Harbour authorities, dam operators and fish farms inspect hulls, walls and nets from small boats, where divers are slow and costly. They need a tethered underwater inspection vehicle that two people can carry and launch by hand. It films in dark water, holds its attitude beside a wall, and can carry a small tool under its belly. It works in the sea and in fresh water. If power or the link fails, it must return to the surface by itself and be easy to spot there.

It must use the customers' existing tether: six cores, 17 mm across over its sleeve, with an eye at the end for the pull.

| Need | Target or limit |
|---|---|
| Volume | 100 a year |
| Working depth | 350 m |
| Size without tether | at most 850 × 600 × 480 mm |
| Mass in air, trimmed for the sea | at most 30 kg |
| Without power | floats up, in sea and fresh water |
| Motion | along and about all three axes |
| Pull at standstill | 150 N ahead, 120 N up or down |
| Camera aim, with a clear picture | 40° up and down |
| Inspection time per charge | 1 hour |
| Lifted by one hand | 400 N on one grip |
| Hauled out by the tether | 1,000 N |
| Tool under the belly | 5 kg in air; brings its own float |
| Storage | −10 to +45 °C |
| Parts and labour | at most €15,000 a vehicle |
| Tooling, whole vehicle | at most €20,000 |

## Design

**Six motions around one dry hull**

Motion along and about three axes needs at least six thrusters. Eight would survive a failure, but would add two motors, drivers and leads to a tight budget, so I take six.

The plain layout is three pairs at right angles, with tunnels through the body. The dry hull needs 160 mm for battery and boards. In a shell 278 mm wide that leaves 59 mm on each side, too little for a 91 mm throat. So the thrusters go outside. Two main ones point fore and aft and give surge and yaw. Four smaller ones stand at the corners, canted about 50° from level, and give heave, sway, roll and pitch. The bow pair blows up and outboard and the stern pair down and outboard, so sway and roll can be commanded separately. With the main thrusters at 188 mm from the centre line, the guards come to 521 mm across.

For 150 N ahead each main thruster owes 75 N. The motor gives 0.8 N m at 3,100 rpm, or 260 W. Through the 90 cm² between throat and hub, an ideal ducted propeller would turn that into (4 × 1,025 × 0.00905 × 260²)^⅓ = 136 N. I count on 88 N. In proportion, 75 N needs 0.68 N m. The canted motors give 0.38 N m, for which I count on 59 N each. Upward that is 4 × 59 × 0.75 = 177 N, and 120 N needs 0.26 N m. Direct drive is enough, so there is no gearbox. The blades have like faces, because for any push up or down one canted pair runs in reverse.

**Keeping 35 bar out, or letting it in**

At 350 m the sea presses with 35 bar. The dry hull is a 6061-T6 tube, 160 mm outside and 152.4 mm inside, between turned caps with two O-rings each. Buckling governs. With 348 mm between the cap spigots, a 3.8 mm wall buckles at about 75 bar, while 2.5 mm would go at about 26. A steel tube of equal strength would weigh about 2 kg more and call for 0.9 kg more foam, which uses up the mass limit. The hard-anodised frame, hull and pods are bonded to a zinc anode through serrated washers and bare countersinks.

A dry thruster pod would put the full 35 bar on a turning shaft's seal. I fill the pods with oil instead, and let a sprung diaphragm hold it slightly above the sea. The spring is squeezed from 36 to 14.8 mm at 1 N/mm, so it pushes with 21 N on about 4.5 cm², which is 0.5 bar. A bought lip seal for 5 bar is then ample. The piston can give 5 mm, or 2.3 cm³, and take 3 mm, or 1.4 cm³. A main pod holds some 28 cm³. From filling at 20 °C to storage at −10 °C it shrinks by 28 × 0.0008 × 30 = 0.7 cm³, and up to +45 °C it grows by 0.6.

Each shaft is 316 with a hard-chromed seal track, and runs in three 608 bearings. The pair behind the rotor takes thrust both ways, and the front one slides against a wave washer. A 3 mm pin drives the propeller.

**Coming up without power**

I budget 25.5 kg. My sum, with oil, cables and sea trim, comes to about 27.0 kg against 26.6 litres: 26.6 × 1.025 − 27.0 leaves nearly 0.3 kg of lift. It takes 9.9 litres of rigid PVC buoyancy foam at 0.31 g/cm³, graded for 450 m. Hollow floats would each be another pressure vessel. The foam loses 9.9 × 3.5/450 = 0.08 litre at depth, so lift remains. Seven foam pieces are milled from block to fill the room between hull and shell.

Fresh water lifts 0.67 kg less. Stainless plates under the keel beam, about 127 g each in water, make up the difference: seven for the sea, two for fresh water, on the same two screws.

Of the tether's six cores, one pair carries data, one holds the battery switched on, and one charges it. A cut tether therefore stops everything and the vehicle floats up. The fairings and tail are painted yellow so that it is seen. But it floats awash, black spine uppermost, and unlit; a flasher with its own cell must be added to the recovery post.

**One hand, one tether**

Two 12.7 mm aluminium plates and four beams form the frame, so neither hull nor shell carries the lifting loads. Top and keel beams are sawn flat bar. The tether's shackle hangs on a welded 316 anchor above the top beam. At 1,000 N the beam, taken as hinged over its 375 mm, sees about 80 N m at the anchor's screws. On 31.75 × 12.7 mm, less an M6 hole, that is 115 MPa, under half its yield. The lead runs on slack from the shackle to the deck socket, so the plug takes no pull.

The side grips are powder-printed nylon on steel sleeves, so that the M6 screws don't creep loose. I estimate 15 MPa at 400 N, a third of such nylon's 45 MPa. Two milled brackets under the keel take the tool; its 49 N is little for their M4 screws, which yield at some 3,900 N each.

**A shell without moulds**

Nine large shell pieces at even €5,000 a mould would take €45,000, over twice the tooling limit. At a hundred a year I print them in ASA with 2.5 mm walls, mostly backed by the foam. Smaller covers, propellers, vanes and grilles are nylon powder prints. Hull and pod parts are turned, ducts are turned from polyethylene tube, and guards are bent rod and laser-cut struts, welded in halves. The diaphragm is the one piece that needs a proper mould.

**Inside, and getting inside**

The battery is 21.6 V × 18 Ah = 389 Wh. It hangs under an aluminium tray that leads the six drivers' heat to the rear cap. The camera tilts ±48° on a servo inside the dry dome, its axis 28 mm ahead of the dome's centre to see past the brow. Two 1,500 lm lamps flank it; their reach in dark water is still to be measured.

The thruster leads come with moulded plugs. They are laid into open slots in the aft frame plate, and then get slit grommets. I build and test pods and hull on the bench, bolt up the frame with its leads, add floats and fairings, and slide the hull in from the bow. Mask, tail and covers follow, then thrusters and anchor. For service the hull comes out the same way while frame, fairings and thrusters stay.

**Against the brief**

- Volume: not shown. The processes suit 100 a year, but the machine hours for 900 large shell prints have to be worked out.
- Depth: to be tested. By calculation the tube buckles at about twice the working pressure; foam and dome are graded for 450 and 500 m.
- Size: met, about 751 × 521 × 411 mm.
- Mass: met at an estimated 27.0 kg, though 1.5 kg over my own budget.
- Floating up: to be tested. By calculation about 0.3 kg of lift is left in the sea and 0.2 kg in fresh water, and each vehicle is trimmed in a tank; but a long tether that sinks could use that up. Before its first dive in the sea or in fresh water, I therefore have each customer's tether weighed in that water. If it sinks, I supply clip-on floats graded for the depth, and the vehicle doesn't dive without them; they aren't in the model yet, and add drag and cost. 350 m of tether can weigh 2 kg more in fresh water.
- Motion: met by the layout. Buoyancy sits only about 9 mm above the mass in the sea and 6 mm in fresh water, so the vehicle pitches easily but relies on its thrusters to hold still. Whether their control keeps it steady beside a wall needs a tank trial.
- Pull: to be tested; I expect 176 N ahead and up to 177 N vertically, less what reverse running costs. About a tenth of each main jet also strikes the stern duct behind it. I must work out that loss, and raise the stern thrusters if it takes more than the spare 26 N.
- Camera: missed upward, to be tested downward. It tilts 48° both ways, but because its axis lies ahead of the dome's centre, its aim is bent back by 8.4° at the dome's inner face and out again by 1.7° at the outer one. That leaves 48 − 8.4 + 1.7 = 41°; a tilt of 45° would leave only 39°. Upward, I estimate that the brow hides a fifth of the picture at +35° and a third at +45°. As it stands, the pilot must pitch the vehicle. To meet the 40°, the mask's brow must be cut back before release, and the picture checked under water. How far to cut has to be worked out, and the foam lost over the window will cost some lift. The model still has the uncut brow.
- One hour: to be tested; it allows a mean draw of 389 W. At full thrust, 68 A, the charge lasts 16 minutes.
- Hand lift and hauling: met by calculation; both to be load-tested.
- Tool: met at 5 kg.
- Storage: to be tested; by calculation the compensator's stroke covers the oil over the whole range.
- Tether: met by the shackle, 28 mm wide for 17 mm of tether, and a six-pole socket, once a moulded splice and a plug are fitted to the tether's end.
- Cost: not costed. Printed shell, direct drive, sawn beams and shared thruster parts serve it, but parts and labour must be summed before release.
- Tooling: not costed. One small mould, with jigs for the rest, serves it; both have yet to be priced.

There are three more weak spots, of which I accept only the second. The guards are light, and 40 to 70 N on the aft ring may bend them; six screws change one, but work beside walls calls for thicker wire or more bars. The battery has no hatch. And the vehicle has no feet, so on deck it needs a padded cradle. Since 27 kg could tip onto someone in a swell, a cradle comes with every vehicle, though I have yet to draw it. It is lashed to the deck, and its strap passes through both grips; that adds to the cost.

design.py (build123d, millimetres) builds the pieces and their assembly, and ends with product, the parts list, where each made piece names the folder of its shop programs. Its other words: bodies: what moves as one, the first standing still; joins: how the copies of a body hold; joints: a tree, each at 0 in the pose drawn; flexible: thin and springy; cables: drawn only; order: each copy with the way it comes from, and how far; show: about six seconds of the product at work; slack: loose by nature, but captive; yearly: how many are made in a year; spec: the ratings, loads, sizes and flows of such a product; drives: what moves each axis; tools: tool points with their payload; balances: it walks, flies, swims or balances. Part 1 of 4:

FILE: design.py
"""Six-thruster inspection ROV. x runs from the tail to the bow, y to port, z up."""
import math
from bisect import bisect
from functools import cache
from itertools import accumulate
from types import SimpleNamespace

from build123d import *


SIDES = (-1, 1)  # starboard, port
STARBOARD, PORT = SIDES
BASE = (Align.CENTER, Align.CENTER, Align.MIN)
TOP = (Align.CENTER, Align.CENTER, Align.MAX)
PITCH = {2: 0.4, 2.5: 0.45, 3: 0.5, 4: 0.7, 5: 0.8, 6: 1, 10: 1.5}  # ISO 261
CLEARANCE = {2: 2.4, 2.5: 2.9, 3: 3.4, 4: 4.5, 5: 5.5, 6: 6.6}  # ISO 273
COUNTERSINK = 2.24  # ISO 10642 head, in diameters
SERRATED = {4: (8, 4.3, 0.7), 5: (10, 5.3, 0.8)}  # DIN 6798 A: outside, bore, height when tight

# ---- Skin. Rows: x, half width, bottom, chine, top, fullness above and below the chine
BODY_ROWS = [(-4, 12, 196, 206, 215, 2.2, 2.2), (4, 21, 184, 203, 220, 2.1, 2.0), (16, 33, 166, 196, 225, 2.1, 2.0), (40, 50, 140, 185, 230, 2.3, 2.0),
             (70, 67, 117, 177, 237, 2.4, 2.1), (110, 86, 95, 174, 247, 2.4, 2.2), (158, 103, 76, 174, 261, 2.4, 2.3), (195, 112, 66, 176, 269, 2.4, 2.4),
             (216, 117, 62, 178, 272, 2.5, 2.4), (242, 128, 59, 182, 274, 2.6, 2.5), (280, 133, 56, 189, 276, 2.6, 2.6), (325, 135, 55, 204, 274, 2.4, 2.6),
             (385, 138, 55, 214, 278, 2.4, 2.7), (460, 139, 55, 217, 281, 2.5, 2.7), (530, 136, 56, 210, 280, 2.6, 2.7), (580, 129, 57, 203, 277, 2.6, 2.7),
             (626, 120, 61, 200, 273, 2.6, 2.6)]
BOW_ROWS = [(524, 132, 60, 210, 276, 2.6, 2.7), (580, 124, 61, 203, 273, 2.6, 2.7), (626, 114, 65, 200, 268, 2.6, 2.6), (680, 106, 74, 200, 260, 2.8, 2.6), (750, 98, 98, 200, 250, 3.0, 2.6)]
ROLL_ROWS = [(213, 107, 70, 178, 268, 2.1, 2.4), (245, 141, 50, 182, 286, 2.4, 2.5)]  # the upper fairings' aft edges turn in beside the stern thrusters
# x, half width of the flat top, half width of the foot, height of the foot, top
SPINE_ROWS = [(56, 14, 26, 220, 238), (110, 20, 36, 232, 252), (160, 24, 42, 246, 266), (205, 26, 48, 252, 275), (262, 28, 58, 256, 279), (285, 29, 68, 255, 283),
              (315, 30, 80, 254, 290), (420, 32, 88, 258, 290), (530, 34, 90, 257, 290), (600, 35, 74, 252, 288), (660, 34, 60, 244, 283), (712, 32, 50, 238, 278)]
# x, y. Deck and spine cover stop short of where they would run out on the shell, and keep an edge about 1 high
DECK_EDGE = [(55, 20), (66, 21), (82, 24), (140, 30), (195, 32.5), (230, 31), (250, 31), (262, 32)]
SPINE_EDGE = [DECK_EDGE[-1], (274, 34), (288, 39), (315, 55), (350, 55.5), (450, 46), (480, 47), (540, 51), (560, 63), (595, 57)]
PROW_ROWS = [(60, 672), (135, 722), (180, 741), (245, 745), (292, 742)]  # height, x of the bow's face on the centre line
PROW_R = 210  # the bow's face, seen from above
CHINE_LEAN = 0.2  # the flanks lean in above and below the chine
WALL = 2.5  # backed by the floats
SEAM = 0.5

# ---- Shell
SEAM_Z = 174  # between the upper and lower fairings
TAIL_X, UPPER_X, DECK_X, BOW_X, HOOD_X, MASK_X = 158, 218, 262, 533, 595, 675  # seams across the body
UPPER_NOSE, NOSE_LEAN = [(608, 118, SEAM_Z), (617, 120, 205), (607, 113, 231), (590, 100, 251), (563, 82, 266), (538, 61, 275)], 50  # front edge of the upper fairing; slope of its cut
TIP_EDGE = [(13, 150), (17, 196), (30, 208), (27, 217), (38, 229), (38, 245)]  # between tail tip and tail shell: x, z
LOWER_NOSE = [(557, 40), (557, 98), (546, 108), (546, SEAM_Z - SEAM)]
LOWER_EASED, UPPER_EASED = (129.4, 267), 280  # the fairings' sharpest corners are taken off at this y and z
CROWN_GAP, KEEL_HALF = 28, 24  # half widths left to the spine and the keel strip
KEEL_LINE = [(178, 66), (190, 59), (215, 51), (260, 46), (400, 50), (BOW_X - 1, 54)]
SCOOP = [(334, 144), (391, 125), (447, 125), (494, 146)]  # finger room behind the handle: x, y
UPPER_BOSSES, LOWER_BOSSES = [(283, 107), (521, 94)], [(340, 93), (490, 93)]  # x, y
BOSS_D, BOSS_WELL, BOSS_GRIP = 17, 12, 40
BROW_ROWS = [(584, 58, 262, 4), (612, 64, 254, 16), (660, 60, 247, 20), (706, 50, 246, 17)]  # x, y, z, radius
CREASE_ROWS = [(586, 72, 257, 3), (600, 79, 251, 8), (635, 85, 242, 7), (668, 87, 236, 3)]  # the crease under each brow: x, y, z, half diagonal
VENTS, VENT_Z, VENT_SIZE = (616, 627), 232, (7, 2.5)  # slots that let the air out of the bow
EYE_AT, EYE_TOE, EYE_RIM = (736, 26, 259), 40, (20, 16, 1.5)  # round rims on the nose's corners: outside, inside, depth
SEAM_BEVEL = 1.2  # on both sides of the hood's seam
SHADOW_GAP = (1.5, 0.9)  # the seams of tail and mask are rebated: width, depth
LID_X, LID_TOP, LID_SIZE = 517, 297, (42, 50, 8)  # lid of the top accessory port
TOOL_X, LID_SCREW_X, LID_GRIP = 511, 529, 22  # the tool socket under it, and the lid's screw
SPINE_SCREWS, DECK_SCREWS, KEEL_SCREWS, HOOD_SCREWS, DECK_TAIL_SCREW = (330, 470, 560), (240,), (290, 430), (620, 655), 120  # x
SPINE_GRIP, BOW_SCREW_X, BOW_SEATS = 6, 558, (120, 60)  # y of the side screws' seat, z of the bottom screw's
CHIN_FILL = [(696, 24), (702, 50), (712, 68), (750, 68)]  # solid where the bezel meets the chin: x, y
LEAD_NOTCH = [(-46, 246), (-89, 292), (-99, 282), (-56, 236)]  # in the upper fairing, for the stern thruster's lead: y, z
ARM_NOTCH = [(50, 153), (50, 88), (74, 52), (200, 52), (200, 153)]  # in the bow cover, for the frame's arm and two leads: y, z
MASK_LUGS, MASK_GRIP, MASK_WELL, COVER_LUG = [(y * side, z) for side in SIDES for y, z in ((68, 226), (24, 85))], 4.5, 7, 9  # screwed from the front
BEZEL_OUTLINE = [(700, 238), (747, 238), (747, 227), (739, 179), (731, 166), (726, 138), (700, 142)]  # the raised rim round the window: x, z
LAMP_AT, LAMP_D, LAMP_LENGTH = (690, 80, 192), 28, 40  # middle of its back face
TIE_Z, TIE_SEAT, TIE_ROD, TIP_SPIGOT = 206, 21, (11, 210), (19, 34)  # the tail's tie rod
SOCKET_AT = (178, 0, 272)  # the tether socket comes through the rear deck here
SOCKET_BODY, SOCKET_EARS, SOCKET_BOOT, SOCKET_NECK_D = (16, 11), (12, 3), 14, 12  # diameter, height; screws from the axis, thickness; reach
TETHER_NECK, TOOL_NECK = 31, 2
SIDE_FLOAT_SPAN, TAIL_FLOAT_SPAN, BOW_FLOAT_END, FLOAT_GAP = (213.5, 587.5), (42, 145, 171), MASK_X - COVER_LUG, 2.9
ARM_ROOM, MASK_FLOAT_SPAN = (543, 49), (687, 736)  # x and y from which the bow thruster's leads come in
STERN_LEAD_ROOM = (242, 45, 234)  # x, y and z of the corner that the upper floats leave to the stern thrusters' leads
RAMP_ROWS = [(484, 146, 46, 216, 290, 2.5, 2.7), *BOW_ROWS]  # the side floats narrow into the bow cover
HANDLE_OUTLINE = [(264, 160), (264, 172), (278, 174), (283, 189), (305, 213), (346, 214), (352, 213), (478, 220), (487, 223), (511, 223), (519, 205), (520, 188), (527, 160),
                  (511, 160), (505, 193), (486, 195), (470, 203), (365, 198), (301, 195), (293, 184), (286, 160)]  # x, z
WASHER = (12, 6.4, 1.6)  # ISO 7089, M6
HANDLE_AT, HANDLE_LEAN, HANDLE_THICK, HANDLE_FEET = (144, 170), 30, 21, (275, 519)
HANDLE_FOOT, HANDLE_SLEEVE = (21, 17, 40), (9, 35, 13, 1.5)  # width, height, length; the sleeve in it: diameter, length, its flange's diameter and thickness

# ---- Frame
HULL_Z, HULL_D = 168, 160
AFT_X, FORE_X = 213, 588  # inner faces of the frame plates
PLATE, PLATE_R, AFT_OPENING, FORE_OPENING = 12.7, 96, 128, HULL_D + 0.8
BEAM_W, BEAM_T, BEAM_R, BEAM_PITCH = 31.75, 12.7, 100, 17  # top and keel beams; BEAM_R is their outer face from the hull's axis
SIDE_Z, SIDE_IN, SIDE_OUT, SIDE_SCREWS = 165, 84, 118, (90, 100)
SIDE_EDGE = [(AFT_X, 106), (250, SIDE_OUT), (528, SIDE_OUT), (534, 108), (FORE_X, 108)]  # x, y
SIDE_WAISTS, SIDE_WAIST_Y = [(236, 330), (350, 480)], 99  # the side beams' inner edge is cut back to save weight
FORE_PLATE_HALF, ARM_STOCK, SCALLOP = 105.3, 1.5, (11, 14)  # scallop: depth, half angle
CABLE_R, TOOL_CABLE_R = 89, 94  # the leads run along the hull at this radius
CABLE_ANGLES = {"tool": 76, "stern": 55, "lamp": 12, "main": -32, "bow": -50}  # above level
CABLE_HOLE, CABLE_MOUTH, GROMMET = 9, 6.5, (6, 12, 1.5)  # a lead is laid into its hole through the mouth; grommet: bore, flange, its thickness
TOP_Z, KEEL_Z = HULL_Z + BEAM_R, HULL_Z - BEAM_R
SHELF_Z, SHELF_W, SHELF_START = 236, 30, 160  # the bracket of the tether socket
TRIM_X, TRIM_SIZE, TRIM_SCREWS = 406, (200, 64, 1.52), (362, 408)  # trim weights under the keel beam, below the centre of buoyancy
SEA_TRIM, MOST_TRIM = 7, 8  # how many the sea calls for (fresh water: two); how many their bay takes
BAY_SPAN, BAY_HALF = (TRIM_X - TRIM_SIZE[0] / 2 - SEAM, TRIM_X + TRIM_SIZE[0] / 2 + SEAM), TRIM_SIZE[1] / 2 + SEAM + WALL  # the keel strip widens round them
BAY_FLOOR, BAY_FLARE, BAY_POST, BAY_DRAIN = KEEL_Z - MOST_TRIM * TRIM_SIZE[2] - 0.4, 22, 13, 9
BOND_SCREW_AT = 8  # from the end of a stern arm
KEEL_HOLES, KEEL_HOLE_D = (266, 314, 340, 385, 450), 20  # to save weight

# ---- Belly brackets and tether anchor
BRACKETS = {"Fore": (478, 0), "Aft": (232, 7)}  # middle, lower edge
BRACKET_W, BRACKET_T, BRACKET_PITCH, BRACKET_SLOT, BRACKET_WINDOW = 39, 9.5, 24, (8, 18), (23, 28, 15)  # window: width, sill, lintel
ANODE_X = 517
ANCHOR_X, ANCHOR_SIZE, ANCHOR_SHEET, RISER = 404, (88, 44), 4.76, (84, 38.1, 22.225)
ANCHOR_Z = TOP_Z + RISER[2]
ANCHOR_SCREWS, STOP_X, STOP_PITCH = (-22, 34), -37, 29  # from ANCHOR_X: into the top beam; through the stop block
CHEEK_OUTLINE = [(-29, 0), (19, 0), (19, 14), (1, 31), (-20, 43), (-29, 35)]
CHEEK_BOLT = (383, 306)  # ties the cheeks together under the post's heel: x, z
POST_AT, POST_ANGLE, POST_D, POST_LENGTH, POST_BORE = (392, 315), 43, 17, 132, (12, 90)
SHACKLE_AT, SHACKLE_WIDE, SHACKLE_LONG, SHACKLE_WIRE = (412, 305), 28, 44, 6.4
STOP_BLOCK, FORK_BLOCK, FORK_SLOT = (14, 42, 18), (19, 16, 17), (11, 12)

# ---- Pressure hull, along its own z. Its wall buckles at about 75 bar; 350 m are 35
CAP_FLANGE, CAP_FLOOR, CAP_RECESS, CAP_MOUTH = 12, 16, 132, 140
TUBE_LENGTH, TUBE_BORE, SEAT_D, MOUTH_D, MOUTH, SPIGOT = 412, 152.4, 153.6, 155.2, 14, 32
HULL_GROOVES, HULL_GROOVE, HULL_RING = (17, 24.5), (148, 4.7), (148, 3.5)  # from the flange; root and width; O-ring, squeezed 20%
HULL_SCREW_AT, HULL_SCREWS, CAP_BOLT_R = 7, 6, 73
PORT_R = 47
PORTS = {"top": 18, "stern": 54, "lamp": 90, "main": 126, "bow": 162}  # from the top, both ways; the top pair take the vent and the depth sensor
MIDDLE_PORT, TETHER_LEAN = (13, 13), 30  # the tether's to starboard, the tool's to port; the tether's plug leans away from the tie rod
PORT_HOLE, PORT_STEM, PORT_NUT = 12.3, 21, (15, 2.8)  # a connector is aimed in its plain hole, and held while its nut is tightened
PROBE_SIZE, PROBE_R = (12, 5, 3), 73  # leak probes, 0.7 above the tube's floor
FRONT_FLANGE, FRONT_LENGTH, FRONT_D = 10, 28, 148
DOME_D, DOME_WALL, DOME_FLANGE, DOME_SKIRT, DOME_BOLT_R = 112, 6, (126, 8), 15, 68.5
DOME_GROOVE, DOME_RING = (53.5, 58.1, 2.8), (107, 3.5)  # inner and outer radius, depth; O-ring
CLAMP_T = 12
TUBE_X = AFT_X + CAP_FLANGE
FRONT_X = TUBE_X + TUBE_LENGTH
DOME_X = FRONT_X + FRONT_LENGTH + DOME_SKIRT
CAMERA_X = DOME_X + 28  # the tilt axis lies well forward in the dome, so that the camera looks up past the brow

# ---- Tray and boards: x as in the vehicle, heights from the hull's axis
TRAY_T, TRAY_BEND, TRAY_NECK, TRAY_W, TRAY_SPAN, TRAY_FLANGE = 3.04, 4, 60, 142, (272, 604), 32
TRAY_X = AFT_X + CAP_FLOOR
TRAY_SCREWS = [(-18, -22), (18, -22)]
TRAY_WINDOWS = [(461, -33, 46, 42), (461, 33, 46, 42), (543, 42, 56, 26), (534, -43, 42, 24)]  # x, y, length, width
BATTERY_SIZE, BATTERY_X, BATTERY_GAP, BATTERY_EAR = (225, 116, 41), 440, 2, (24, 14, 5)
BATTERY_SCREWS = [(BATTERY_X + end * (BATTERY_SIZE[0] / 2 + 7), side * 23) for end in SIDES for side in SIDES]
BOARD_T = 1.6
DRIVER = SimpleNamespace(size=(74, 44), lift=3, holes=[(-29, -18), (29, 18)], at=[(x, y) for x in (312, 388) for y in (-46, 0, 46)], pegs=[(-22.2, -10.9), (-22.2, 10.9)],
                         plugs={"motor": (-24.5, 0), "supply": (33, -14), "signal": (33, 5)})
POWER = SimpleNamespace(size=(70, 132), lift=5, holes=[(x, y) for x in (-31, 31) for y in (-62, 62)], at=[(461, 0)],
                        plugs={**{f"out{k}": (-28, 15 * k - 37.5) for k in range(6)}, **{f"battery{side}": (26, 5 * side) for side in SIDES},
                               **{f"lamp{side}": (30.5, 20 * side) for side in SIDES}, "tool": (30.5, -38), "control": (30, 48), "watch": (21.5, 61), "computer": (30, -48)})
CONTROL = SimpleNamespace(size=(80, 60), lift=5, holes=[(x, y) for x in (-36, 36) for y in (-26, 26)], at=[(543, 36)],
                          plugs={**{f"drive{k}": (-33 + 9 * (k // 3), 13 * (k % 3) - 13) for k in range(6)}, "power": (-19, 25), "computer": (0, -25), "depth": (2, 25),
                                 "aft leak": (15, 25), "fore leak": (24, 25), "servo": (34, 0), "watch": (-12, 16.5), "tool": (-29, -23)})
COMPUTER = SimpleNamespace(size=(85, 56), lift=5, holes=[(x, y) for x in (-39, 19) for y in (-24.5, 24.5)], at=[(544, -36)])  # Raspberry Pi pattern, 58 x 49
COMPUTER_PARTS, MODEM_PARTS = [(33, 18, 19, 16, 13), (34, 0, 17, 13, 15), (34, -18, 17, 13, 15), (-12, 4, 15, 15, 2.5), (-10, 24, 51, 5, 8)], [(-10, 10, 12, 10, 9), (8, -8, 30, 22, 5)]
MODEM_LIFT = 20
MOUNT_X, MOUNT_RING_X, MOUNT_SCREWS = 590, 601, [(596, -30), (596, 12)]
SERVO_Y, SERVO_CASE, SERVO_EARS, SERVO_SPLINE = 22, (23.5, 8), (6.5, -22), (4.8, 4.8, 7.8)  # ear holes from the axis; spline: diameter, from, to
SERVO_DEPTH, SERVO_ARM = 12, (10.5, 9, 7.5)  # the case behind its ears; the arm that carries it: reach past the axis, half height, thickness
SERVO_FLAT, PRINT_PLAY = 1.8, 0.4
CAMERA_BACK, CAMERA_PITCH = 9, 20

# ---- Thrusters. z runs along the axis from the outlet ring toward the nose; y points away from the vehicle
MAIN = SimpleNamespace(name="Main", pod=55, motor=48, gap=32, face=52, pod_end=150.5, seat=116, nose_screws=(146, 6, 12), windows=(0, 180), rings=(67, 70.5), cage=71,
                       duct=(9, 75), duct_d=(119, 132.5), throat=112, spokes=(8, 11), outlet_screws=8, strut=34, knee=(83, 110), cradle=(132, 46), cradle_r=38,
                       pitch=34, ear=(46, 54), pod_screw=20, lead=74, wire_slant=15)
CANTED = SimpleNamespace(name="Canted", pod=46, motor=40, gap=25.5, face=40, pod_end=104, seat=88.5, nose_screws=(99, 4, 6), windows=(90, 270), rings=(56.5, 56.5), cage=60,
                         duct=(8, 66), duct_d=(98, 104.5), throat=91, spokes=(6, 0), outlet_screws=3, strut=28, knee=(70, 96), cradle=(116, 36), cradle_r=32,
                         pitch=24, ear=(40.5, 47), pod_screw=16, lead=55, wire_slant=0)
MAIN_AT = (297, 188, 119)  # middle of the port outlet ring
BOW_AT, BOW_CANT, BOW_TOE = (623, 212, 190), 50, 8
STERN_AT, STERN_CANT = (166, 203, 166), -48
GUARD_WIRE, STRUT_W, STRUT_T = 4, 7, 3.04
TIP_GAP, HUB_D, HUB_SCREW_R, HUB_SCREWS, OUTLET_SCREW = 1.5, 32, 12, (120, 300), 4
DUCT_LANDS = (8, 16)  # the straight bands at outlet and inlet

# Inside the pod, from the tail cap's face
NECK_D, NECK, FLANGE_END, TAIL_CAP_END, TAIL_SCREW_AT, VANE_SCREW_R, VANE_FLOOR = 26, 8, 14, 30, 18.5, 16.5, 4.5
BEARING, FRONT_SEAT_D = (8, 22, 7), 22.012  # 608; H7, so that the front bearing slides
WAVE_WASHER = (21.6, 17.8, 0.3, 1.2)  # outside, bore, sheet, working height: 30 N, free height 2.06
BEARINGS_AT, SEAL_DEPTH, WEB_BORE = (10, 17, 70), 7.3, 18
POD_MOUTH = (0.5, 21)  # so much wider and so long: the O-ring passes the screw holes untouched
POD_GROOVE = (23.5, 2.7, 1.6)  # place, width, depth: an O-ring of 2, squeezed 20%
STACK, WINDING, RIM, AIR_GAP, ROTOR_BORE = (35, 65), 3.5, 2, 0.5, 12
BOND = 0.05
BULKHEAD, OIL_HOLE = (70, 83), (14.4, 3)  # the oil's way through it: radius, diameter
MOTOR_WIRE, WIRE_WAY, WIRE_ANGLES = 2.2, (15.2, 2.8), (72, 90, 108)  # 1.5 mm2 in PTFE; a hole for each wire: radius at the bulkhead's front, diameter
NOSE_BORE, CHAMBER_D, POCKET_D, POCKET, DIAPHRAGM_RIM = 40, 34, 33, 25.5, 1.6
# The compensator, from the diaphragm's seat
MEMBRANE, FOLD_AT, RIM_MOULDED = 0.8, 7.5, 2  # nitrile of 50 Shore A; rim and bead are squeezed 20%
PISTON, PISTON_AT = (24.8, 19.6, 16.8), 5.7  # outside, bore, length; its face as filled, 5 off the clamp's flange and with 3 left to the pocket's floor
PISTON_GUIDE, SPRING_SEAT = (32.4, 2), (22, 5)  # flange at its far end; counterbore, and its floor from the piston's face
SPRING, SPRING_COILS = (21.6, 1.4, POCKET - PISTON_AT - SPRING_SEAT[1], 36), 4  # outside, wire, fitted and free length: 1 N/mm
WINDOW_D, WINDOW_AT = 6, 21.5  # the piston's flange stands in the middle of the windows when the pod is full
WIRE_TUBE, TUBE_START, TUBE_SEAT, PASSAGE = (12.7, 7.2), 4.2, (12.8, 4), 7  # outside, bore; its seat in the nose: diameter, depth
CLAMP_FLANGE, CLAMP_BOSS_D, CLAMP_COLLAR_D, CLAMP_BORE = (27, 1.5), 15, 9.5, 5.4  # the hollow screw that clamps the bead to the tube's end
CLAMP_THREAD, CLAMP_RELIEF, CLAMP_PINS = (8, 0.75, 6), (6.9, 1.3), (10, 2)  # size, pitch, length; diameter, width; holes for a pin spanner: radius, diameter
MOTOR_PLUG, MOTOR_SOCKET, SOCKET_FACE, OIL_WAY = (10, -8, 1), (20, 3, 4), -5.5, 1.5  # diameter, from, to; flange's diameter and thickness, spigot's length; its seat
SOCKET_TAB = (16.8, 15, 1.6)  # it carries the socket's three solder eyes: reach, width, thickness
PROP_HUB, PIN_AT, SHAFT_SPAN = (-20, -2), -4.5, (-29, 77.5)
MAIN_NOSE, MAIN_FILLER = [(27.5, 162), (24, 169), (18, 172)], (159, 25)  # filler: place, radius of its seat
MAIN_BOSS_SEAT = 166
SIDE_PASSAGE = 9  # in a canted nose, where the wires turn toward the connector
CANTED_NOSE_R, CANTED_PORT, CANTED_SEATS = 21, 125, (17.5, 17)  # seats of the connector's boss and the filler plug
PORT_BOSS = (20, 11, 16, 5)  # diameter and height; the same of its spigot
CONNECTOR_THREAD, CONNECTOR_HEX, CONNECTOR_NECK, PLUG_SIZE, PLUG_BOOT = 9, (19, 9), 5, (18, 26), (18, 24)  # boot: height on the plug, reach
LAMP_NECK, LAMP_PLUG, LAMP_BOOT = 4, (11, 20), (15, 14)


# ================= Shared features

def polar(r, degrees, z=0):
    return Vector(r * math.cos(math.radians(degrees)), r * math.sin(math.radians(degrees)), z)


def spaced(count, first=0):
    return [first + 360 * k / count for k in range(count)]


def plain(at, along, d, depth, **more):
    """A drilled hole; depth is that of its full diameter."""
    return dict(at=tuple(at), along=tuple(along), d=d, depth=depth, **more)


def tapped(at, along, size, depth, pitch=None):
    pitch = pitch or PITCH[size]
    return plain(at, along, round(size - pitch, 2), round(depth + 2 * pitch, 1), tap=size, tap_depth=depth, pitch=pitch)


def tapped_through(at, along, size, thick):
    return tapped(at, along, size, thick + 2.5 * PITCH[size])


def sunk(at, along, size, depth):
    return plain(at, along, CLEARANCE[size], depth, countersink=COUNTERSINK * size)


def radial(kind, r, degrees, z, *sizes):
    """A hole of that kind from radius r toward the axis."""
    return kind(polar(r, degrees, z), polar(-1, degrees), *sizes)


def drill(holes):
    """Takes the holes out of the piece that is being built, threads at their major diameter."""
    for h in holes:
        r = h.get("ream", h["d"]) / 2
        mouth = [(r, 0)]
        if "tap" in h:
            mouth = [(h["tap"] / 2, 0), (h["tap"] / 2, h["tap_depth"]), (r, h["tap_depth"])]
        if "countersink" in h:
            mouth = [(h["countersink"] / 2, 0), (r, h["countersink"] / 2 - r)]
        points = [(0, 0), *mouth, (r, h["depth"]), (0, h["depth"] + 0.6 * r)]
        cutter = Solid.revolve(Face(Wire.make_polygon([(x, 0, z) for x, z in points])), 360, Axis.Z)
        add(Plane(h["at"], z_dir=h["along"]) * cutter, mode=Mode.SUBTRACT)


def outline(points, plane=Plane.XZ, rounded=None):
    """A closed sketch through the points; rounded: {index of a corner: radius}."""
    with BuildSketch(plane) as sketch:
        Polygon(*points, align=None)
        for k, r in (rounded or {}).items():
            fillet(sketch.vertices().sort_by_distance((*points[k], 0))[0], r)
    return sketch.sketch


def across(points, reach=200):
    """A side-view outline (x, z), drawn out to both sides."""
    with BuildPart() as prism:
        extrude(outline(points), amount=reach, both=True)
    return prism.part


def block(x=(-50, 800), y=(-200, 200), z=(0, 330)):
    return Solid.make_box(x[1] - x[0], y[1] - y[0], z[1] - z[0], Plane((x[0], y[0], z[0])))


def peg(start, end, d):
    way = Vector(end) - Vector(start)
    return Solid.make_cylinder(d / 2, way.length, Plane(start, z_dir=way))


def along_hull(angle, side=STARBOARD, r=CABLE_R):
    """y and z of a line beside the hull, so many degrees above level."""
    p = polar(r, angle)
    return side * p.X, HULL_Z + p.Y


def lead_way(name, side=STARBOARD):
    return along_hull(CABLE_ANGLES[name], side, TOOL_CABLE_R if name == "tool" else CABLE_R)


def thruster_frame(at, cant, toe, side):
    nose = Vector(polar(1, cant).X * polar(1, toe).Y, -side * polar(1, cant).X * polar(1, toe).X, -polar(1, cant).Y)
    level = Vector(polar(1, toe).X, side * polar(1, toe).Y, 0)
    outward = nose.cross(level)
    return Plane((at[0], side * at[1], at[2]), x_dir=level if outward.Y * side > 0 else -level, z_dir=nose)


def thruster(station, side):
    """Size and frame of a thruster; ear is the side (along its x) on which the cradle is bolted down."""
    if station == "main":
        size, toward = MAIN, Vector(0, 0, 1)
        frame = Plane((MAIN_AT[0], side * MAIN_AT[1], MAIN_AT[2]), x_dir=(0, 0, -side), z_dir=(1, 0, 0))
    elif station == "bow":
        size, toward, frame = CANTED, Vector(-1, 0, 0), thruster_frame(BOW_AT, BOW_CANT, BOW_TOE, side)
    else:
        size, toward, frame = CANTED, Vector(1, 0, 0), thruster_frame(STERN_AT, STERN_CANT, 0, side)
    return SimpleNamespace(size=size, frame=frame, ear=1 if frame.x_dir.dot(toward) > 0 else -1, station=station, side=side)


def ear_thickness(size):
    return round(size.cradle_r * math.tan(math.pi / 8), 2)


def seat_point(unit, shift):
    """On the face that carries a cradle's ear, under its line of screws."""
    size = unit.size
    return unit.frame.from_local_coords((unit.ear * size.ear[0], -ear_thickness(size), size.cradle[0] + shift))


# ================= Skin

def faired(rows, step):
    """Rows at even steps, on curves that pass through the given ones and never overshoot them."""
    runs = [math.hypot(b[0] - a[0], max(abs(v - u) for u, v in zip(a[1:5], b[1:5]))) for a, b in zip(rows, rows[1:])]
    rates = [[(v - u) / h for u, v in zip(a, b)] for a, b, h in zip(rows, rows[1:], runs)]
    slopes = [rates[0], *([2 * p * q / (p + q) if p * q > 0 else 0 for p, q in zip(a, b)] for a, b in zip(rates, rates[1:])), rates[-1]]
    along, out = [0, *accumulate(runs)], []
    count = round(along[-1] / step)
    for i in range(count + 1):
        s = along[-1] * i / count
        k = min(bisect(along, s), len(runs)) - 1
        t, h = (s - along[k]) / runs[k], runs[k]
        out.append([(1 + 2 * t) * (1 - t) ** 2 * a + t * (1 - t) ** 2 * h * p + t * t * (3 - 2 * t) * b + t * t * (t - 1) * h * q
                    for a, b, p, q in zip(rows[k], rows[k + 1], slopes[k], slopes[k + 1])])
    return out


def skin_section(x, half, bottom, chine, top, full_above, full_below):
    """Two superelliptic arcs that meet in a crease at the chine."""
    edges = []
    for high, full in ((top - chine, full_above), (bottom - chine, full_below)):
        lean = CHINE_LEAN * abs(high)
        turns = [k * math.pi / 400 for k in range(401)]
        rises = [math.sin(t) ** (2 / full) if 0 < k < 400 else 0 for k, t in enumerate(turns)]
        fine = [Vector(x, (half - lean * r) * math.copysign(abs(math.cos(t)) ** (2 / full), math.cos(t)), chine + high * r) for t, r in zip(turns, rises)]
        run = [0, *accumulate((b - a).length for a, b in zip(fine, fine[1:]))]
        spots = [(bisect(run, s := run[-1] * k / 12) - 1, s) for k in range(1, 12)]
        points = [fine[0], *(fine[i] + (fine[i + 1] - fine[i]) * ((s - run[i]) / (run[i + 1] - run[i])) for i, s in spots), fine[-1]]
        ways = [Vector(0, -lean, way * high).normalized() * (run[-1] / 12) for way in (1, -1)]
        edges.append(Edge.make_spline(points, ways, parameters=list(range(13)), scale=False))
    return Face(Wire(edges))


def lofted_skin(rows, inset, start=-1000):
    rows, sections = faired(rows, 22), []
    for k, (x, half, bottom, chine, top, above, below) in enumerate(rows):
        a, b = rows[max(k - 1, 0)], rows[min(k + 1, len(rows) - 1)]
        deep = [inset * math.hypot(1, (b[i] - a[i]) / (b[0] - a[0])) for i in range(5)]
        if x >= start:
            sections.append(skin_section(x, half - deep[1], bottom + deep[2], chine, top - deep[4], above, below))
    with BuildPart() as skin:
        loft(sections)
    return skin.part


@cache
def body_skin(inset=0):
    return lofted_skin(BODY_ROWS, inset, 10 if inset > 0 else -1000)


@cache
def bow_skin(inset=0):
    return lofted_skin(BOW_ROWS, inset)


@cache
def aft_roll(inset=0):
    """What the turned-in edge takes off the skin."""
    return block((ROLL_ROWS[0][0], ROLL_ROWS[1][0]), (-150, 0), (SIDE_Z, 300)) - lofted_skin(ROLL_ROWS, inset)


@cache
def spine_skin(inset=0):
    """The ridge along the back: a flat top, a bevel, and flanks that flare into the shell."""
    with BuildPart() as ridge:
        for x, flat, foot, low, top in faired(SPINE_ROWS, 22):
            shoulder, drop = flat + 7 - inset * 0.7, top - 6 - inset * 0.8
            side = [(foot - inset * 1.8, low - 0.2 * inset), (shoulder, drop), (flat - inset * 0.4, top - inset)]
            with BuildSketch(Plane.YZ.offset(x)):
                Polygon(*side, *[(-y, z) for y, z in side[::-1]], align=None)
        loft()
    return ridge.part


@cache
def prow(inset=0):
    """All that lies behind the bow's face."""
    with BuildPart() as block:
        for z, x in PROW_ROWS:
            edge = x - inset - PROW_R + math.sqrt(PROW_R ** 2 - 140 ** 2)
            with BuildSketch(Plane.XY.offset(z)):
                with BuildLine():
                    ThreePointArc((edge, -140), (x - inset, 0), (edge, 140))
                    Polyline((edge, 140), (500, 140), (500, -140), (edge, -140))
                make_face()
        loft(ruled=True)
    return block.part


def skin_slice(x, inset):
    return section(body_skin(inset), Plane.YZ.offset(x), mode=Mode.PRIVATE)


def upper_zone(grow=0):
    """What lies behind the starboard upper fairing's front edge, which is cut nearly square to the skin."""
    lean = polar(1, NOSE_LEAN)
    plane = Plane((0, 0, 0), x_dir=(1, 0, 0), z_dir=(0, -lean.X, lean.Y))
    nose = [(x + grow, z * lean.X - y * lean.Y + grow * (k > 1)) for k, (x, y, z) in enumerate(UPPER_NOSE)]
    with BuildPart() as zone:
        with BuildSketch(plane):
            with BuildLine():
                Spline(*nose)
                Polyline(nose[-1], (nose[-1][0] - 4, 260), (UPPER_X, 260), (UPPER_X, 0), (nose[0][0] - 14, 0), nose[0])
            make_face()
        extrude(amount=400)
        add(block(y=(-200, 0), z=(SEAM_Z, 300)), mode=Mode.INTERSECT)
    return zone.part


def webbed_boss(x, y, d, z):
    """A screw boss with the web that ties it to the flank."""
    return [peg((x, -y, z[0]), (x, -y, z[1]), d), block((x - d / 2 + 1, x + d / 2 - 1), (-200, -y), z)]


def screw_well(x, y, d, up):
    """The well for a fairing's screw, with the knife edge that it would leave on the flank taken off."""
    lip = up * max(up * p.Z for p, _ in body_skin().find_intersection_points(Axis((x, -y - d / 2, 0), (0, 0, 1))))
    seat, mouth = SIDE_Z + up * (BEAM_T / 2 + BOSS_GRIP), lip + up * (d / 2 - 2.5)
    return [peg((x, -y, seat), (x, -y, SIDE_Z + up * 130), d), peg((x, -y, mouth), (x, -160, mouth), d - 1), peg((x, -y, SIDE_Z), (x, -y, seat + up), CLEARANCE[5])]


def scoop(grow=0):
    points = [(SCOOP[0][0] - grow, -160), *[(x + grow * (-1, -0.2, 0.2, 1)[k], grow - y) for k, (x, y) in enumerate(SCOOP)], (SCOOP[-1][0] + grow, -160)]
    floor = SEAM_Z + WALL - 2 * grow
    with BuildPart() as hollow:
        extrude(outline(points, Plane.XY.offset(floor), {2: 30 + grow, 3: 30 + grow}), amount=110, dir=(0, 0, 1))
    return hollow.part


# ================= Shell

@cache
def starboard_upper():
    beam = SIDE_Z + BEAM_T / 2
    with BuildPart() as room:
        add(body_skin(WALL))
        add([scoop(WALL), aft_roll(WALL)], mode=Mode.SUBTRACT)
        for x, y in UPPER_BOSSES:
            add(webbed_boss(x, y, BOSS_D, (SEAM_Z - 5, 300)), mode=Mode.SUBTRACT)
    with BuildPart() as fairing:
        add(body_skin())
        add(upper_zone() & block(y=(-200, -CROWN_GAP), z=(0, UPPER_EASED)), mode=Mode.INTERSECT)
        add([scoop(), aft_roll()], mode=Mode.SUBTRACT)
        add(room.part, mode=Mode.SUBTRACT)
        for x, y in UPPER_BOSSES:
            add(peg((x, -y, beam), (x, -y, SEAM_Z + 1), BOSS_D))
            add(screw_well(x, y, BOSS_WELL, 1), mode=Mode.SUBTRACT)
        extrude(outline(LEAD_NOTCH, Plane.YZ.offset(UPPER_X - 1)), amount=15, dir=(1, 0, 0), mode=Mode.SUBTRACT)
    return fairing.part


@cache
def starboard_lower():
    beam = SIDE_Z - BEAM_T / 2
    arm_x = AFT_X - PLATE - 1
    with BuildPart() as room:
        add(body_skin(WALL))
        for x, y in LOWER_BOSSES:
            add(webbed_boss(x, y, BOSS_D - 3, (40, beam)), mode=Mode.SUBTRACT)
    with BuildPart() as fairing:
        add(body_skin())
        edge = [(TAIL_X, 40), *LOWER_NOSE, (UPPER_X - SEAM, SEAM_Z - SEAM), (UPPER_X - SEAM, 188), (arm_x, 188), (arm_x, 300), (TAIL_X, 300)]
        add(across(edge) & block(y=(-LOWER_EASED[0], -SEAM / 2), z=(0, LOWER_EASED[1])), mode=Mode.INTERSECT)
        add(room.part, mode=Mode.SUBTRACT)
        add([keel_plan(SEAM), block(y=(-CROWN_GAP, 1), z=(230, 300))], mode=Mode.SUBTRACT)
        for x, y in LOWER_BOSSES:
            add(screw_well(x, y, BOSS_WELL - 2, -1), mode=Mode.SUBTRACT)
        for x, wide in (*[(x, HANDLE_FOOT[0] + 2) for x in HANDLE_FEET], (MAIN_AT[0] + MAIN.cradle[0], MAIN.cradle[1] + 2)):  # for the handle's feet and the pylon
            add(block((x - wide / 2, x + wide / 2), (-200, -110), (SIDE_Z - 9.5, 200)), mode=Mode.SUBTRACT)
        drill([plain((x, -45, 40), (0, 0, 1), 6, 40) for x in (270, 370, 470)])  # drains
    return fairing.part


def sided(piece, side):
    with BuildPart() as hand:
        add(piece)
        if side == PORT:
            mirror(about=Plane.XZ, mode=Mode.REPLACE)
    return hand.part


def make_upper_fairing(side):
    return sided(starboard_upper(), side)


def make_lower_fairing(side):
    return sided(starboard_lower(), side)


def spine_top(x):
    a, b = next(pair for pair in zip(SPINE_ROWS, SPINE_ROWS[1:]) if pair[1][0] >= x)
    return round(a[4] + (b[4] - a[4]) * (x - a[0]) / (b[0] - a[0]))


def make_tail_shell():
    seat = spine_top(DECK_TAIL_SCREW) - 6
    with BuildPart() as room:
        add(body_skin(WALL))
        add(block((TAIL_FLOAT_SPAN[0], TAIL_X - 8)), mode=Mode.INTERSECT)
        add(peg((DECK_TAIL_SCREW, 0, seat - 11), (DECK_TAIL_SCREW, 0, 300), 9), mode=Mode.SUBTRACT)
    with BuildPart() as tail:
        add(body_skin())
        add(across([*TIP_EDGE, (TIP_EDGE[-1][0], 300), (TAIL_X, 300), (TAIL_X, 40), (TIP_EDGE[0][0], 40)]), mode=Mode.INTERSECT)
        add(block((TAIL_X - SHADOW_GAP[0], TAIL_X + 1)), mode=Mode.SUBTRACT)
        extrude(skin_slice(TAIL_X - SHADOW_GAP[0], SHADOW_GAP[1]), amount=SHADOW_GAP[0], dir=(1, 0, 0))
        extrude(skin_slice(TAIL_X - 8, 0.9), amount=14, dir=(1, 0, 0))  # spigot into the lower fairings
        extrude(skin_slice(TAIL_X - 8, 3.8), amount=14, dir=(1, 0, 0), mode=Mode.SUBTRACT)
        add(room.part, mode=Mode.SUBTRACT)
        add([peg((DECK_TAIL_SCREW, 0, seat), (DECK_TAIL_SCREW, 0, 300), 10), peg((0, 0, TIE_Z), (TIP_SPIGOT[1] + SEAM, 0, TIE_Z), TIP_SPIGOT[0] + SEAM)], mode=Mode.SUBTRACT)
        drill([plain((0, 0, TIE_Z), (1, 0, 0), CLEARANCE[5], 50), plain((DECK_TAIL_SCREW, 0, seat), (0, 0, -1), 2.3, 8.5), plain((135, 0, 70), (0, 0, 1), 6, 25)])
    return tail.part


def make_tail_tip():
    with BuildPart() as tip:
        add(body_skin())
        add(across([*TIP_EDGE, (-10, TIP_EDGE[-1][1]), (-10, TIP_EDGE[0][1])]), mode=Mode.INTERSECT)
        add(peg((12, 0, TIE_Z), (TIP_SPIGOT[1], 0, TIE_Z), TIP_SPIGOT[0]))
        add([peg((-10, 0, TIE_Z), (TIE_SEAT, 0, TIE_Z), 13.5), peg((0, 0, TIE_Z), (50, 0, TIE_Z), CLEARANCE[5])], mode=Mode.SUBTRACT)
    return tip.part


def screw_post(x, seat, foot, d, well, hole):
    """Adds a post under a cover, and the well for its screw's head."""
    add(peg((x, 0, foot), (x, 0, spine_top(x) - 1), d))
    add([peg((x, 0, seat), (x, 0, 320), well), peg((x, 0, foot - 1), (x, 0, 319), hole)], mode=Mode.SUBTRACT)


def from_above(edge):
    """One side of a plan (x, y), with its mirror image, drawn up through the vehicle."""
    with BuildPart() as prism:
        extrude(outline([*[(x, -y) for x, y in edge], *edge[::-1]], Plane.XY), amount=320, dir=(0, 0, 1))
    return prism.part


def make_rear_deck():
    x, y, z = SOCKET_AT
    with BuildPart() as deck:
        add(spine_skin())
        add(from_above(DECK_EDGE) & block((0, DECK_X - SEAM)), mode=Mode.INTERSECT)
        add(body_skin(-SEAM), mode=Mode.SUBTRACT)
        add(block((AFT_X - PLATE - 8, 300), (-BEAM_W / 2 - 1, BEAM_W / 2 + 1), (200, TOP_Z + 1)), mode=Mode.SUBTRACT)
        add(peg((x, y, z - WALL - 3), (x, y, z), 32))
        add(peg((x, y, 250), (x, y, 300), SOCKET_NECK_D + 1), mode=Mode.SUBTRACT)
        for at in DECK_SCREWS:
            screw_post(at, TOP_Z + SPINE_GRIP, TOP_Z, 13, 8.5, CLEARANCE[4])
        seat = spine_top(DECK_TAIL_SCREW) - 6
        screw_post(DECK_TAIL_SCREW, seat + 2.5, seat, 9, 6.2, 3.2)
    return deck.part


def lid_outline(inset, z):
    long, wide, corner = LID_SIZE
    with BuildSketch(Plane.XY.offset(z)) as sketch:
        with Locations((LID_X, 0)):
            RectangleRounded(long - 2 * inset, wide - 2 * inset, corner - inset)
    return sketch.sketch


def make_port_lid():
    """A spigot locates it in the spine cover; its post stands on the top beam."""
    rim, spigot = spine_top(LID_X) + 0.3, WALL + SEAM
    with BuildPart() as lid:
        extrude(lid_outline(0, rim), amount=LID_TOP - rim, taper=12)
        extrude(lid_outline(spigot, rim), amount=-WALL)
        extrude(lid_outline(spigot + 1, rim - WALL), amount=LID_TOP - rim + 0.5, mode=Mode.SUBTRACT)
        add(peg((LID_SCREW_X, 0, TOP_Z), (LID_SCREW_X, 0, LID_TOP - 1), 11))
        with Locations((LID_SCREW_X, 0, LID_TOP)):
            CounterBoreHole(CLEARANCE[3] / 2, 3.1, LID_TOP - TOP_Z - LID_GRIP)
    return lid.part


def make_spine_cover():
    with BuildPart() as yellow:
        add(upper_zone(SEAM))
        mirror(about=Plane.XZ)
        add(body_skin(-SEAM), mode=Mode.INTERSECT)
    with BuildPart() as cover:
        add(spine_skin())
        add(block((DECK_X, HOOD_X - SEAM)), mode=Mode.INTERSECT)
        chamfer(cover.faces().sort_by(Axis.X)[-1].edges().sort_by(Axis.Z)[1:], SEAM_BEVEL)
        add(from_above(SPINE_EDGE), mode=Mode.INTERSECT)
        extrude(lid_outline(WALL, TOP_Z), amount=LID_TOP - TOP_Z, mode=Mode.SUBTRACT)
        add(spine_skin(WALL) & block((DECK_X + 30, HOOD_X - SEAM - WALL)), mode=Mode.SUBTRACT)
        add(yellow.part, mode=Mode.SUBTRACT)
        add([bow_skin(-SEAM), *brows(SEAM)], mode=Mode.SUBTRACT)
        for x in SPINE_SCREWS:
            screw_post(x, TOP_Z + SPINE_GRIP, TOP_Z, 13, 8.5, CLEARANCE[4])
        with Locations((ANCHOR_X, 0, ANCHOR_Z)):
            Box(RISER[0] + 2 * SEAM, RISER[1] + 2 * SEAM, 80, mode=Mode.SUBTRACT)
    return cover.part


def hood_seat(x):
    return spine_top(x) - 22


def make_hood():
    end = SPINE_ROWS[-1][0]
    with BuildPart() as hood:
        add(spine_skin())
        add(block((HOOD_X, end + 1)), mode=Mode.INTERSECT)
        chamfer(hood.faces().sort_by(Axis.X)[0].edges().sort_by(Axis.Z)[1:], SEAM_BEVEL)
        with BuildSketch(Plane.YZ.offset(end - 22)):  # the raised block at its front
            with Locations((0, 264)):
                RectangleRounded(82, 38, 9)
        extrude(amount=21)
        add(spine_skin(WALL) & block((HOOD_X + WALL, end - 26)), mode=Mode.SUBTRACT)
        add(bow_skin(-SEAM), mode=Mode.SUBTRACT)
        add(brows(SEAM), mode=Mode.SUBTRACT)
        for x in HOOD_SCREWS:
            screw_post(x, hood_seat(x) + 4, hood_seat(x), 10, 6.2, 3.2)
    return hood.part


def brows(grow=0):
    """The swellings that run from the shoulders to the top of the mask."""
    both = []
    for side in SIDES:
        with BuildPart() as brow:
            for x, y, z, r in BROW_ROWS:
                with BuildSketch(Plane.YZ.offset(x + grow * (x > MASK_X))):
                    with Locations((side * y, z)):
                        Ellipse(1.3 * r + grow, 0.9 * r + grow)
            loft()
        both.append(brow.part)
    return both


def creases():
    both = []
    for side in SIDES:
        with BuildPart() as ridge:
            for x, y, z, r in CREASE_ROWS:
                with BuildSketch(Plane.YZ.offset(x)):
                    with Locations((side * y, z)):
                        RegularPolygon(r, 4, rotation=45)
            loft()
        both.append(ridge.part)
    return both


def mask_lugs(x0, x1, grow=0):
    """Ribs from the shell's wall to the screws that hold the mask."""
    with BuildPart() as lugs:
        with BuildSketch(Plane.YZ.offset(x0)):
            for y, z in MASK_LUGS:
                out = Vector(y, z - HULL_Z).normalized()
                SlotCenterPoint((y + 20 * out.X, z + 20 * out.Y), (y, z), 10 + 2 * grow)
        extrude(amount=x1 - x0)
    return lugs.part


def make_bow_cover():
    side_seat, low_seat = BOW_SEATS
    with BuildPart() as room:
        add(bow_skin(WALL))
        add(mask_lugs(MASK_X - COVER_LUG, MASK_X + 1), mode=Mode.SUBTRACT)
        for x in HOOD_SCREWS:
            add(peg((x, 0, hood_seat(x) - 10), (x, 0, 300), 14), mode=Mode.SUBTRACT)
    with BuildPart() as cover:
        add(bow_skin())
        add(brows())
        add(creases())
        add(block((BOW_X, MASK_X)), mode=Mode.INTERSECT)
        add(room.part, mode=Mode.SUBTRACT)
        add(block((MASK_X - SHADOW_GAP[0], MASK_X + 1), z=(0, VENT_Z - 8)) - bow_skin(SHADOW_GAP[1]), mode=Mode.SUBTRACT)
        with BuildSketch(Plane.XZ):
            with Locations(*[(x, VENT_Z) for x in VENTS]):
                SlotOverall(*VENT_SIZE)
        extrude(amount=150, both=True, mode=Mode.SUBTRACT)
        for side in SIDES:
            add(peg((BOW_SCREW_X, side * SIDE_EDGE[-1][1], SIDE_Z), (BOW_SCREW_X, side * (side_seat + 3), SIDE_Z), 14))
            add(peg((BOW_SCREW_X, side * side_seat, SIDE_Z), (BOW_SCREW_X, side * 140, SIDE_Z), 15), mode=Mode.SUBTRACT)
            drill([plain((BOW_SCREW_X, side * side_seat, SIDE_Z), (0, -side, 0), CLEARANCE[5], 15)])
            notch = outline([(side * y, z) for y, z in ARM_NOTCH], Plane.YZ.offset(BOW_X - 1))
            extrude(notch, amount=FORE_X + PLATE + 3 - BOW_X, dir=(1, 0, 0), mode=Mode.SUBTRACT)
        add(peg((BOW_SCREW_X, 0, low_seat), (BOW_SCREW_X, 0, KEEL_Z), 14))
        add(block((BOW_X - 1, FORE_X + PLATE + 8), (-20, 20), (250, 300)), mode=Mode.SUBTRACT)
        drill([plain((BOW_SCREW_X, 0, low_seat), (0, 0, 1), CLEARANCE[5], 10), *[plain((MASK_X, y, z), (-1, 0, 0), 2.3, 10) for y, z in MASK_LUGS]])
        for x in HOOD_SCREWS:
            add(peg((x, 0, hood_seat(x)), (x, 0, 300), 11), mode=Mode.SUBTRACT)
            drill([plain((x, 0, hood_seat(x)), (0, 0, -1), 2.3, 12)])
    return cover.part


def bezel(grow):
    throat, mouth = DOME_X + 6, BOW_ROWS[-1][0]
    return Solid.make_cone(DOME_D / 2 + 1.5 + grow, DOME_D / 2 + 7 + grow, mouth - throat, Plane((throat, 0, HULL_Z), z_dir=(1, 0, 0)))


def make_bow_mask():
    (x, y, z), mouth = LAMP_AT, BOW_ROWS[-1][0]
    with BuildPart() as room:
        add(bow_skin(WALL))
        add(prow(WALL), mode=Mode.INTERSECT)
        add([bezel(2.5), *mask_lugs(MASK_X - 1, MASK_X + 11).solids()], mode=Mode.SUBTRACT)
        extrude(outline([*[(u, -v) for u, v in CHIN_FILL], *CHIN_FILL[::-1]], Plane.XY), amount=z, dir=(0, 0, 1), mode=Mode.SUBTRACT)
        add(block((x - 4, mouth), z=(z - LAMP_D / 2 - WALL, z + LAMP_D / 2 + WALL)) - block(y=(-44, 44)), mode=Mode.SUBTRACT)  # seats of the lamps
    with BuildPart() as knob:  # nose over the window
        with Locations((722, 0, 254)):
            Box(46, 56, 38)
        fillet(knob.edges(), 12)
        for side in SIDES:
            with Locations(Plane((EYE_AT[0], side * EYE_AT[1], EYE_AT[2]), z_dir=polar(1, side * (90 - EYE_TOE)))):
                Cylinder(EYE_RIM[0] / 2, 12, align=TOP)
                Cylinder(EYE_RIM[0] / 2, 12, align=BASE, mode=Mode.SUBTRACT)
                Cylinder(EYE_RIM[1] / 2, EYE_RIM[2], align=TOP, mode=Mode.SUBTRACT)
        add(block((SPINE_ROWS[-1][0] + SEAM, 800)), mode=Mode.INTERSECT)
    with BuildPart() as mask:
        add(bow_skin())
        add(prow(), mode=Mode.INTERSECT)
        add(brows())
        add([knob.part, bezel(5) & across(BEZEL_OUTLINE)])
        add(block((MASK_X, 800)), mode=Mode.INTERSECT)
        add(room.part, mode=Mode.SUBTRACT)
        add(bezel(0), mode=Mode.SUBTRACT)
        for side in SIDES:
            add(peg((x, side * y, z), (mouth, side * y, z), LAMP_D + 0.6), mode=Mode.SUBTRACT)
            drill([plain((x - 5, side * y, z + dz), (1, 0, 0), d, 6) for dz, d in ((0, 9), (-9.5, CLEARANCE[3]), (9.5, CLEARANCE[3]))])
        for at in MASK_LUGS:
            add([peg((MASK_X + MASK_GRIP, *at), (mouth, *at), MASK_WELL), peg((MASK_X - 1, *at), (mouth - 1, *at), 3.2)], mode=Mode.SUBTRACT)
    return mask.part

def keel_plan(grow=0):
    """The keel strip's outline from below, drawn up to the keel beam."""
    (x0, x1), narrow, wide = BAY_SPAN, KEEL_HALF + grow, BAY_HALF + grow
    side = [(KEEL_LINE[0][0] - grow, narrow), (x0 - BAY_FLARE, narrow), (x0 - 2, wide), (x1 + 2, wide), (x1 + BAY_FLARE, narrow), (600, narrow)]
    with BuildPart() as plan:
        extrude(outline([*[(x, -y) for x, y in side], *side[::-1]], Plane.XY), amount=100, dir=(0, 0, 1))
    return plan.part


def make_keel_strip():
    """With its two screws out it slides down the belly brackets, and bares the trim weights."""
    (first, lip), last = KEEL_LINE[0], KEEL_LINE[-1][0]
    side_view = [*KEEL_LINE, (last, KEEL_Z), (AFT_X - PLATE - 7, KEEL_Z), (first, lip + 6)]
    with BuildPart() as strip:
        extrude(outline(side_view), amount=KEEL_HALF, both=True)
        chamfer([e for e in strip.edges() if abs(e.center().Y) > KEEL_HALF - 1 and e.center().Z < lip and e.center().X < last], 4)
        add(across(side_view) & keel_plan() & block((BAY_SPAN[0] - BAY_FLARE, BAY_SPAN[1] + BAY_FLARE)))
        # Flooded pockets with drains; the heads of the trim weights' screws stand in those of the bay
        add([block((258, 280), (WALL - KEEL_HALF, KEEL_HALF - WALL), (BAY_FLOOR, 100)), block(BAY_SPAN, (WALL - BAY_HALF, BAY_HALF - WALL), (BAY_FLOOR, 100))], mode=Mode.SUBTRACT)
        add(peg((KEEL_SCREWS[1], 0, BAY_FLOOR), (KEEL_SCREWS[1], 0, KEEL_Z), BAY_POST))
        drill([plain((x, 0, 40), (0, 0, 1), BAY_DRAIN, 18) for x in (269, *TRIM_SCREWS)])
        for x, _ in BRACKETS.values():
            add(block((x - BRACKET_W / 2 - SEAM, x + BRACKET_W / 2 + SEAM), (-BRACKET_T / 2 - SEAM, BRACKET_T / 2 + SEAM)), mode=Mode.SUBTRACT)
        for x in KEEL_SCREWS:
            add([peg((x, 0, 30), (x, 0, KEEL_Z - SPINE_GRIP), 8.5), peg((x, 0, 31), (x, 0, 80), CLEARANCE[4])], mode=Mode.SUBTRACT)
        add(peg((ANODE_X, 0, 30), (ANODE_X, 0, 80), 15), mode=Mode.SUBTRACT)
    return strip.part


@cache
def starboard_handle():
    y, z = HANDLE_AT
    lean = polar(1, HANDLE_LEAN)
    plane = Plane((0, -y, z), x_dir=(1, 0, 0), z_dir=(0, -lean.X, -lean.Y))
    points = [(x, (h - z) / lean.X) for x, h in HANDLE_OUTLINE]
    corners = {1: 5, 2: 5, 3: 20, 4: 22, 5: 10, 6: 10, 7: 12, 8: 12, 9: 12, 10: 30, 11: 30, 14: 6, 15: 15, 16: 15, 17: 60, 18: 8, 19: 20, 0: 5, 12: 5, 13: 5, 20: 5}
    with BuildPart() as handle:
        extrude(outline(points, plane, corners), amount=HANDLE_THICK / 2, both=True)
        fillet(handle.faces().filter_by(plane).edges(), 4)
        for x in HANDLE_FEET:
            with BuildSketch(Plane.XZ.offset(SIDE_OUT)):
                with Locations((x, SIDE_Z)):
                    RectangleRounded(*HANDLE_FOOT[:2], 3)
            extrude(amount=HANDLE_FOOT[2])
            d, length, flange, thick = HANDLE_SLEEVE
            add([peg((x, thick - SIDE_OUT - length, SIDE_Z), (x, -180, SIDE_Z), flange + 0.6), peg((x, -100, SIDE_Z), (x, -179, SIDE_Z), d + 0.3)], mode=Mode.SUBTRACT)
    return handle.part


def make_handle(side):
    return sided(starboard_handle(), side)


# ================= Floats
# They are milled from blocks of closed-cell, cross-linked PVC buoyancy foam, grade HCP 70: 0.31 g/cm3, for 450 m in service, crushed at 700 m. Its cut faces need no skin.
# With a bulk modulus of 0.45 GPa they lose 0.08 litre at 350 m. The side floats are shut in by hull, frame and fairings, and come out sideways to free the leads.

FLOAT_IN, FLOAT_PLAY, FLOAT_CORNER = 20, 0.5, 8.5  # half width left free for the anchor's riser; play; radius of milled corners
FLOAT_BORE, LEAD_SLOTS, GROMMET_ROOM = FORE_OPENING + 0.6, {"tool": 7, "lamp": 7, "main": 7, "bow": 10.2}, 23
TIE_WAY, TIE_MOUTH = 10, (16, 60)  # through the tail float; wider and so deep where the tie rod enters


def recess(along, x=(-50, 800), y=(-200, 200), z=(0, 330), corner=FLOAT_CORNER):
    """The room that a cutter leaves when it works along that axis."""
    room = block(sorted(x), sorted(y), sorted(z))
    return room.fillet(corner, room.edges().filter_by(along))


def float_seat(upper):
    return SIDE_Z + (1 if upper else -1) * (BEAM_T / 2 + FLOAT_PLAY)


def float_tongue(upper):
    """How near a side float comes to the middle, between hull and beam; the lower ones leave room for the keel's screws."""
    return FLOAT_PLAY if upper else 5


def inner_recesses(upper, side):
    """For the beam, the riser or the keel strip, the leads along the hull and their grommets' flanges."""
    up, ends = 1 if upper else -1, (AFT_X - 10, FORE_X + 10)
    leads = ("main", "bow") if not upper else ("lamp", "tool") if side == PORT else ("lamp",)
    room = lambda x, deep, z, corner=FLOAT_CORNER: recess(Axis.Y, x, (-side, side * deep), z, corner)
    steps = [(BEAM_W / 2, BEAM_R - BEAM_T), (FLOAT_IN if upper else BAY_HALF, BEAM_R)]
    rooms = [room(ends, wide + FLOAT_PLAY, (HULL_Z + up * (start - FLOAT_PLAY), HULL_Z + up * (BEAM_R + 20))) for wide, start in steps]
    for name in leads:
        (y, z), half = lead_way(name, PORT), LEAD_SLOTS[name] / 2
        rooms.append(room(ends, y + GROMMET[0] / 2 + FLOAT_PLAY, (z - half, z + half), half - 0.01))
        for end, plate, way in [(ends[0], AFT_X, 1), *[(ends[1], FORE_X, -1)] * (name == "lamp")]:
            rooms.append(room((end - 10 * way, plate + way * (GROMMET[2] + FLOAT_PLAY)), y + GROMMET[1] / 2 + FLOAT_PLAY, (z - GROMMET_ROOM / 2, z + GROMMET_ROOM / 2)))
    if "tool" in leads:  # its lead climbs onto the top beam
        rooms.append(room((TOOL_X - 76, TOOL_X), CROWN_GAP, (lead_way("tool")[1], 290)))
    return rooms


def outer_recesses(upper, side):
    """For the fairings' bosses, the handle's feet, the bow cover's side screw and the thrusters' leads."""
    room = lambda x, floor, z: recess(Axis.Y, x, (side * floor, side * 150), z)
    through, r = (SIDE_Z - 5, 290) if upper else (45, SIDE_Z + 5), BOSS_D / 2 + FLOAT_PLAY
    wide, high = HANDLE_FOOT[0] / 2 + 6, HANDLE_FOOT[1] / 2 + FLOAT_PLAY
    rooms = [room((x - r, x + r), y - r, through) for x, y in (UPPER_BOSSES if upper else LOWER_BOSSES)]
    rooms += [room((x - wide, x + wide), SIDE_OUT - FLOAT_PLAY, (SIDE_Z - high, SIDE_Z + high)) for x in HANDLE_FEET]
    if not upper:
        return [*rooms, room((ARM_ROOM[0], FORE_X + 10), ARM_ROOM[1], through)]
    x, y, z = STERN_LEAD_ROOM
    return [*rooms, room((AFT_X - 10, x), y, (z, 290)), room((UPPER_BOSSES[1][0], FORE_X + 10), SIDE_EDGE[-1][1] - 1, (SIDE_Z - high, SIDE_Z + high))]


@cache
def float_blank(upper):
    (x0, x1), seat = SIDE_FLOAT_SPAN, float_seat(upper)
    with BuildPart() as foam:
        add(body_skin(FLOAT_GAP))
        add(block((x0, x1), (-200, -float_tongue(upper)), (seat, 300) if upper else (0, seat)), mode=Mode.INTERSECT)
        add(block((RAMP_ROWS[0][0] + 2, x1 + 1)) - lofted_skin(RAMP_ROWS, FLOAT_GAP + 0.5), mode=Mode.SUBTRACT)
        add(peg((x0 - 1, 0, HULL_Z), (x1 + 1, 0, HULL_Z), FLOAT_BORE), mode=Mode.SUBTRACT)
        if upper:
            add([scoop(FLOAT_GAP), aft_roll(FLOAT_GAP)], mode=Mode.SUBTRACT)
    return foam.part


def make_float(upper, side):
    with BuildPart() as foam:
        add(sided(float_blank(upper), side))
        add(inner_recesses(upper, side) + outer_recesses(upper, side), mode=Mode.SUBTRACT)
    return foam.part


def tail_float_recesses():
    """For the deck's screw and the socket's bracket."""
    end = TAIL_FLOAT_SPAN[2] + 1
    return [recess(Axis.X, (SHELF_START - 2, end), (-SHELF_W / 2 - 4, SHELF_W / 2 + 4), (SHELF_Z - 7, 270)),
            recess(Axis.X, (DECK_TAIL_SCREW - 6, end), (-9, 9), (spine_top(DECK_TAIL_SCREW) - 20, 270))]


def tail_float_holes():
    x0, _, end = TAIL_FLOAT_SPAN
    return [plain((end, 0, TIE_Z), (-1, 0, 0), *TIE_MOUTH), plain((x0, 0, TIE_Z), (1, 0, 0), TIE_WAY, end - x0 - TIE_MOUTH[1])]


def tail_float_blank():
    """Its straight end stands through the tail shell's spigot."""
    x0, x1, end = TAIL_FLOAT_SPAN
    with BuildPart() as foam:
        add(body_skin(FLOAT_GAP))
        add(block((x0, x1)), mode=Mode.INTERSECT)
        extrude(foam.faces().sort_by(Axis.X)[-1], amount=end - x1)
    return foam.part


def make_tail_float():
    with BuildPart() as foam:
        add(tail_float_blank())
        add(tail_float_recesses(), mode=Mode.SUBTRACT)
        drill(tail_float_holes())
    return foam.part


def bow_float_ways():
    """For the hull, the posts of the hood's screws and the lamps' leads."""
    x, (y, z) = (FORE_X + PLATE - 1, BOW_FLOAT_END + 1), lead_way("lamp", PORT)
    return [peg((x[0], 0, HULL_Z), (x[1], 0, HULL_Z), HULL_D + 2), recess(Axis.X, x, (-9, 9), (230, 280)),
            *[recess(Axis.X, x, (side * (y - 25), side * (y + 7)), (z - 7, z + 17)) for side in SIDES]]


def bow_float_recesses():
    """Over the heads of the frame's screws."""
    x = (FORE_X, FORE_X + PLATE + 6.5)
    return [recess(Axis.X, x, (-130, 130), (SIDE_Z - 9, SIDE_Z + 9)), recess(Axis.X, x, (-15, 15), (50, 285))]


def bow_float_blank():
    return bow_skin(FLOAT_GAP) & block((FORE_X + PLATE, BOW_FLOAT_END))


def make_bow_float():
    """A horseshoe round the hull's front end, between the frame and the bow cover's lugs."""
    with BuildPart() as foam:
        add(bow_float_blank())
        add(bow_float_ways() + bow_float_recesses(), mode=Mode.SUBTRACT)
    return foam.part
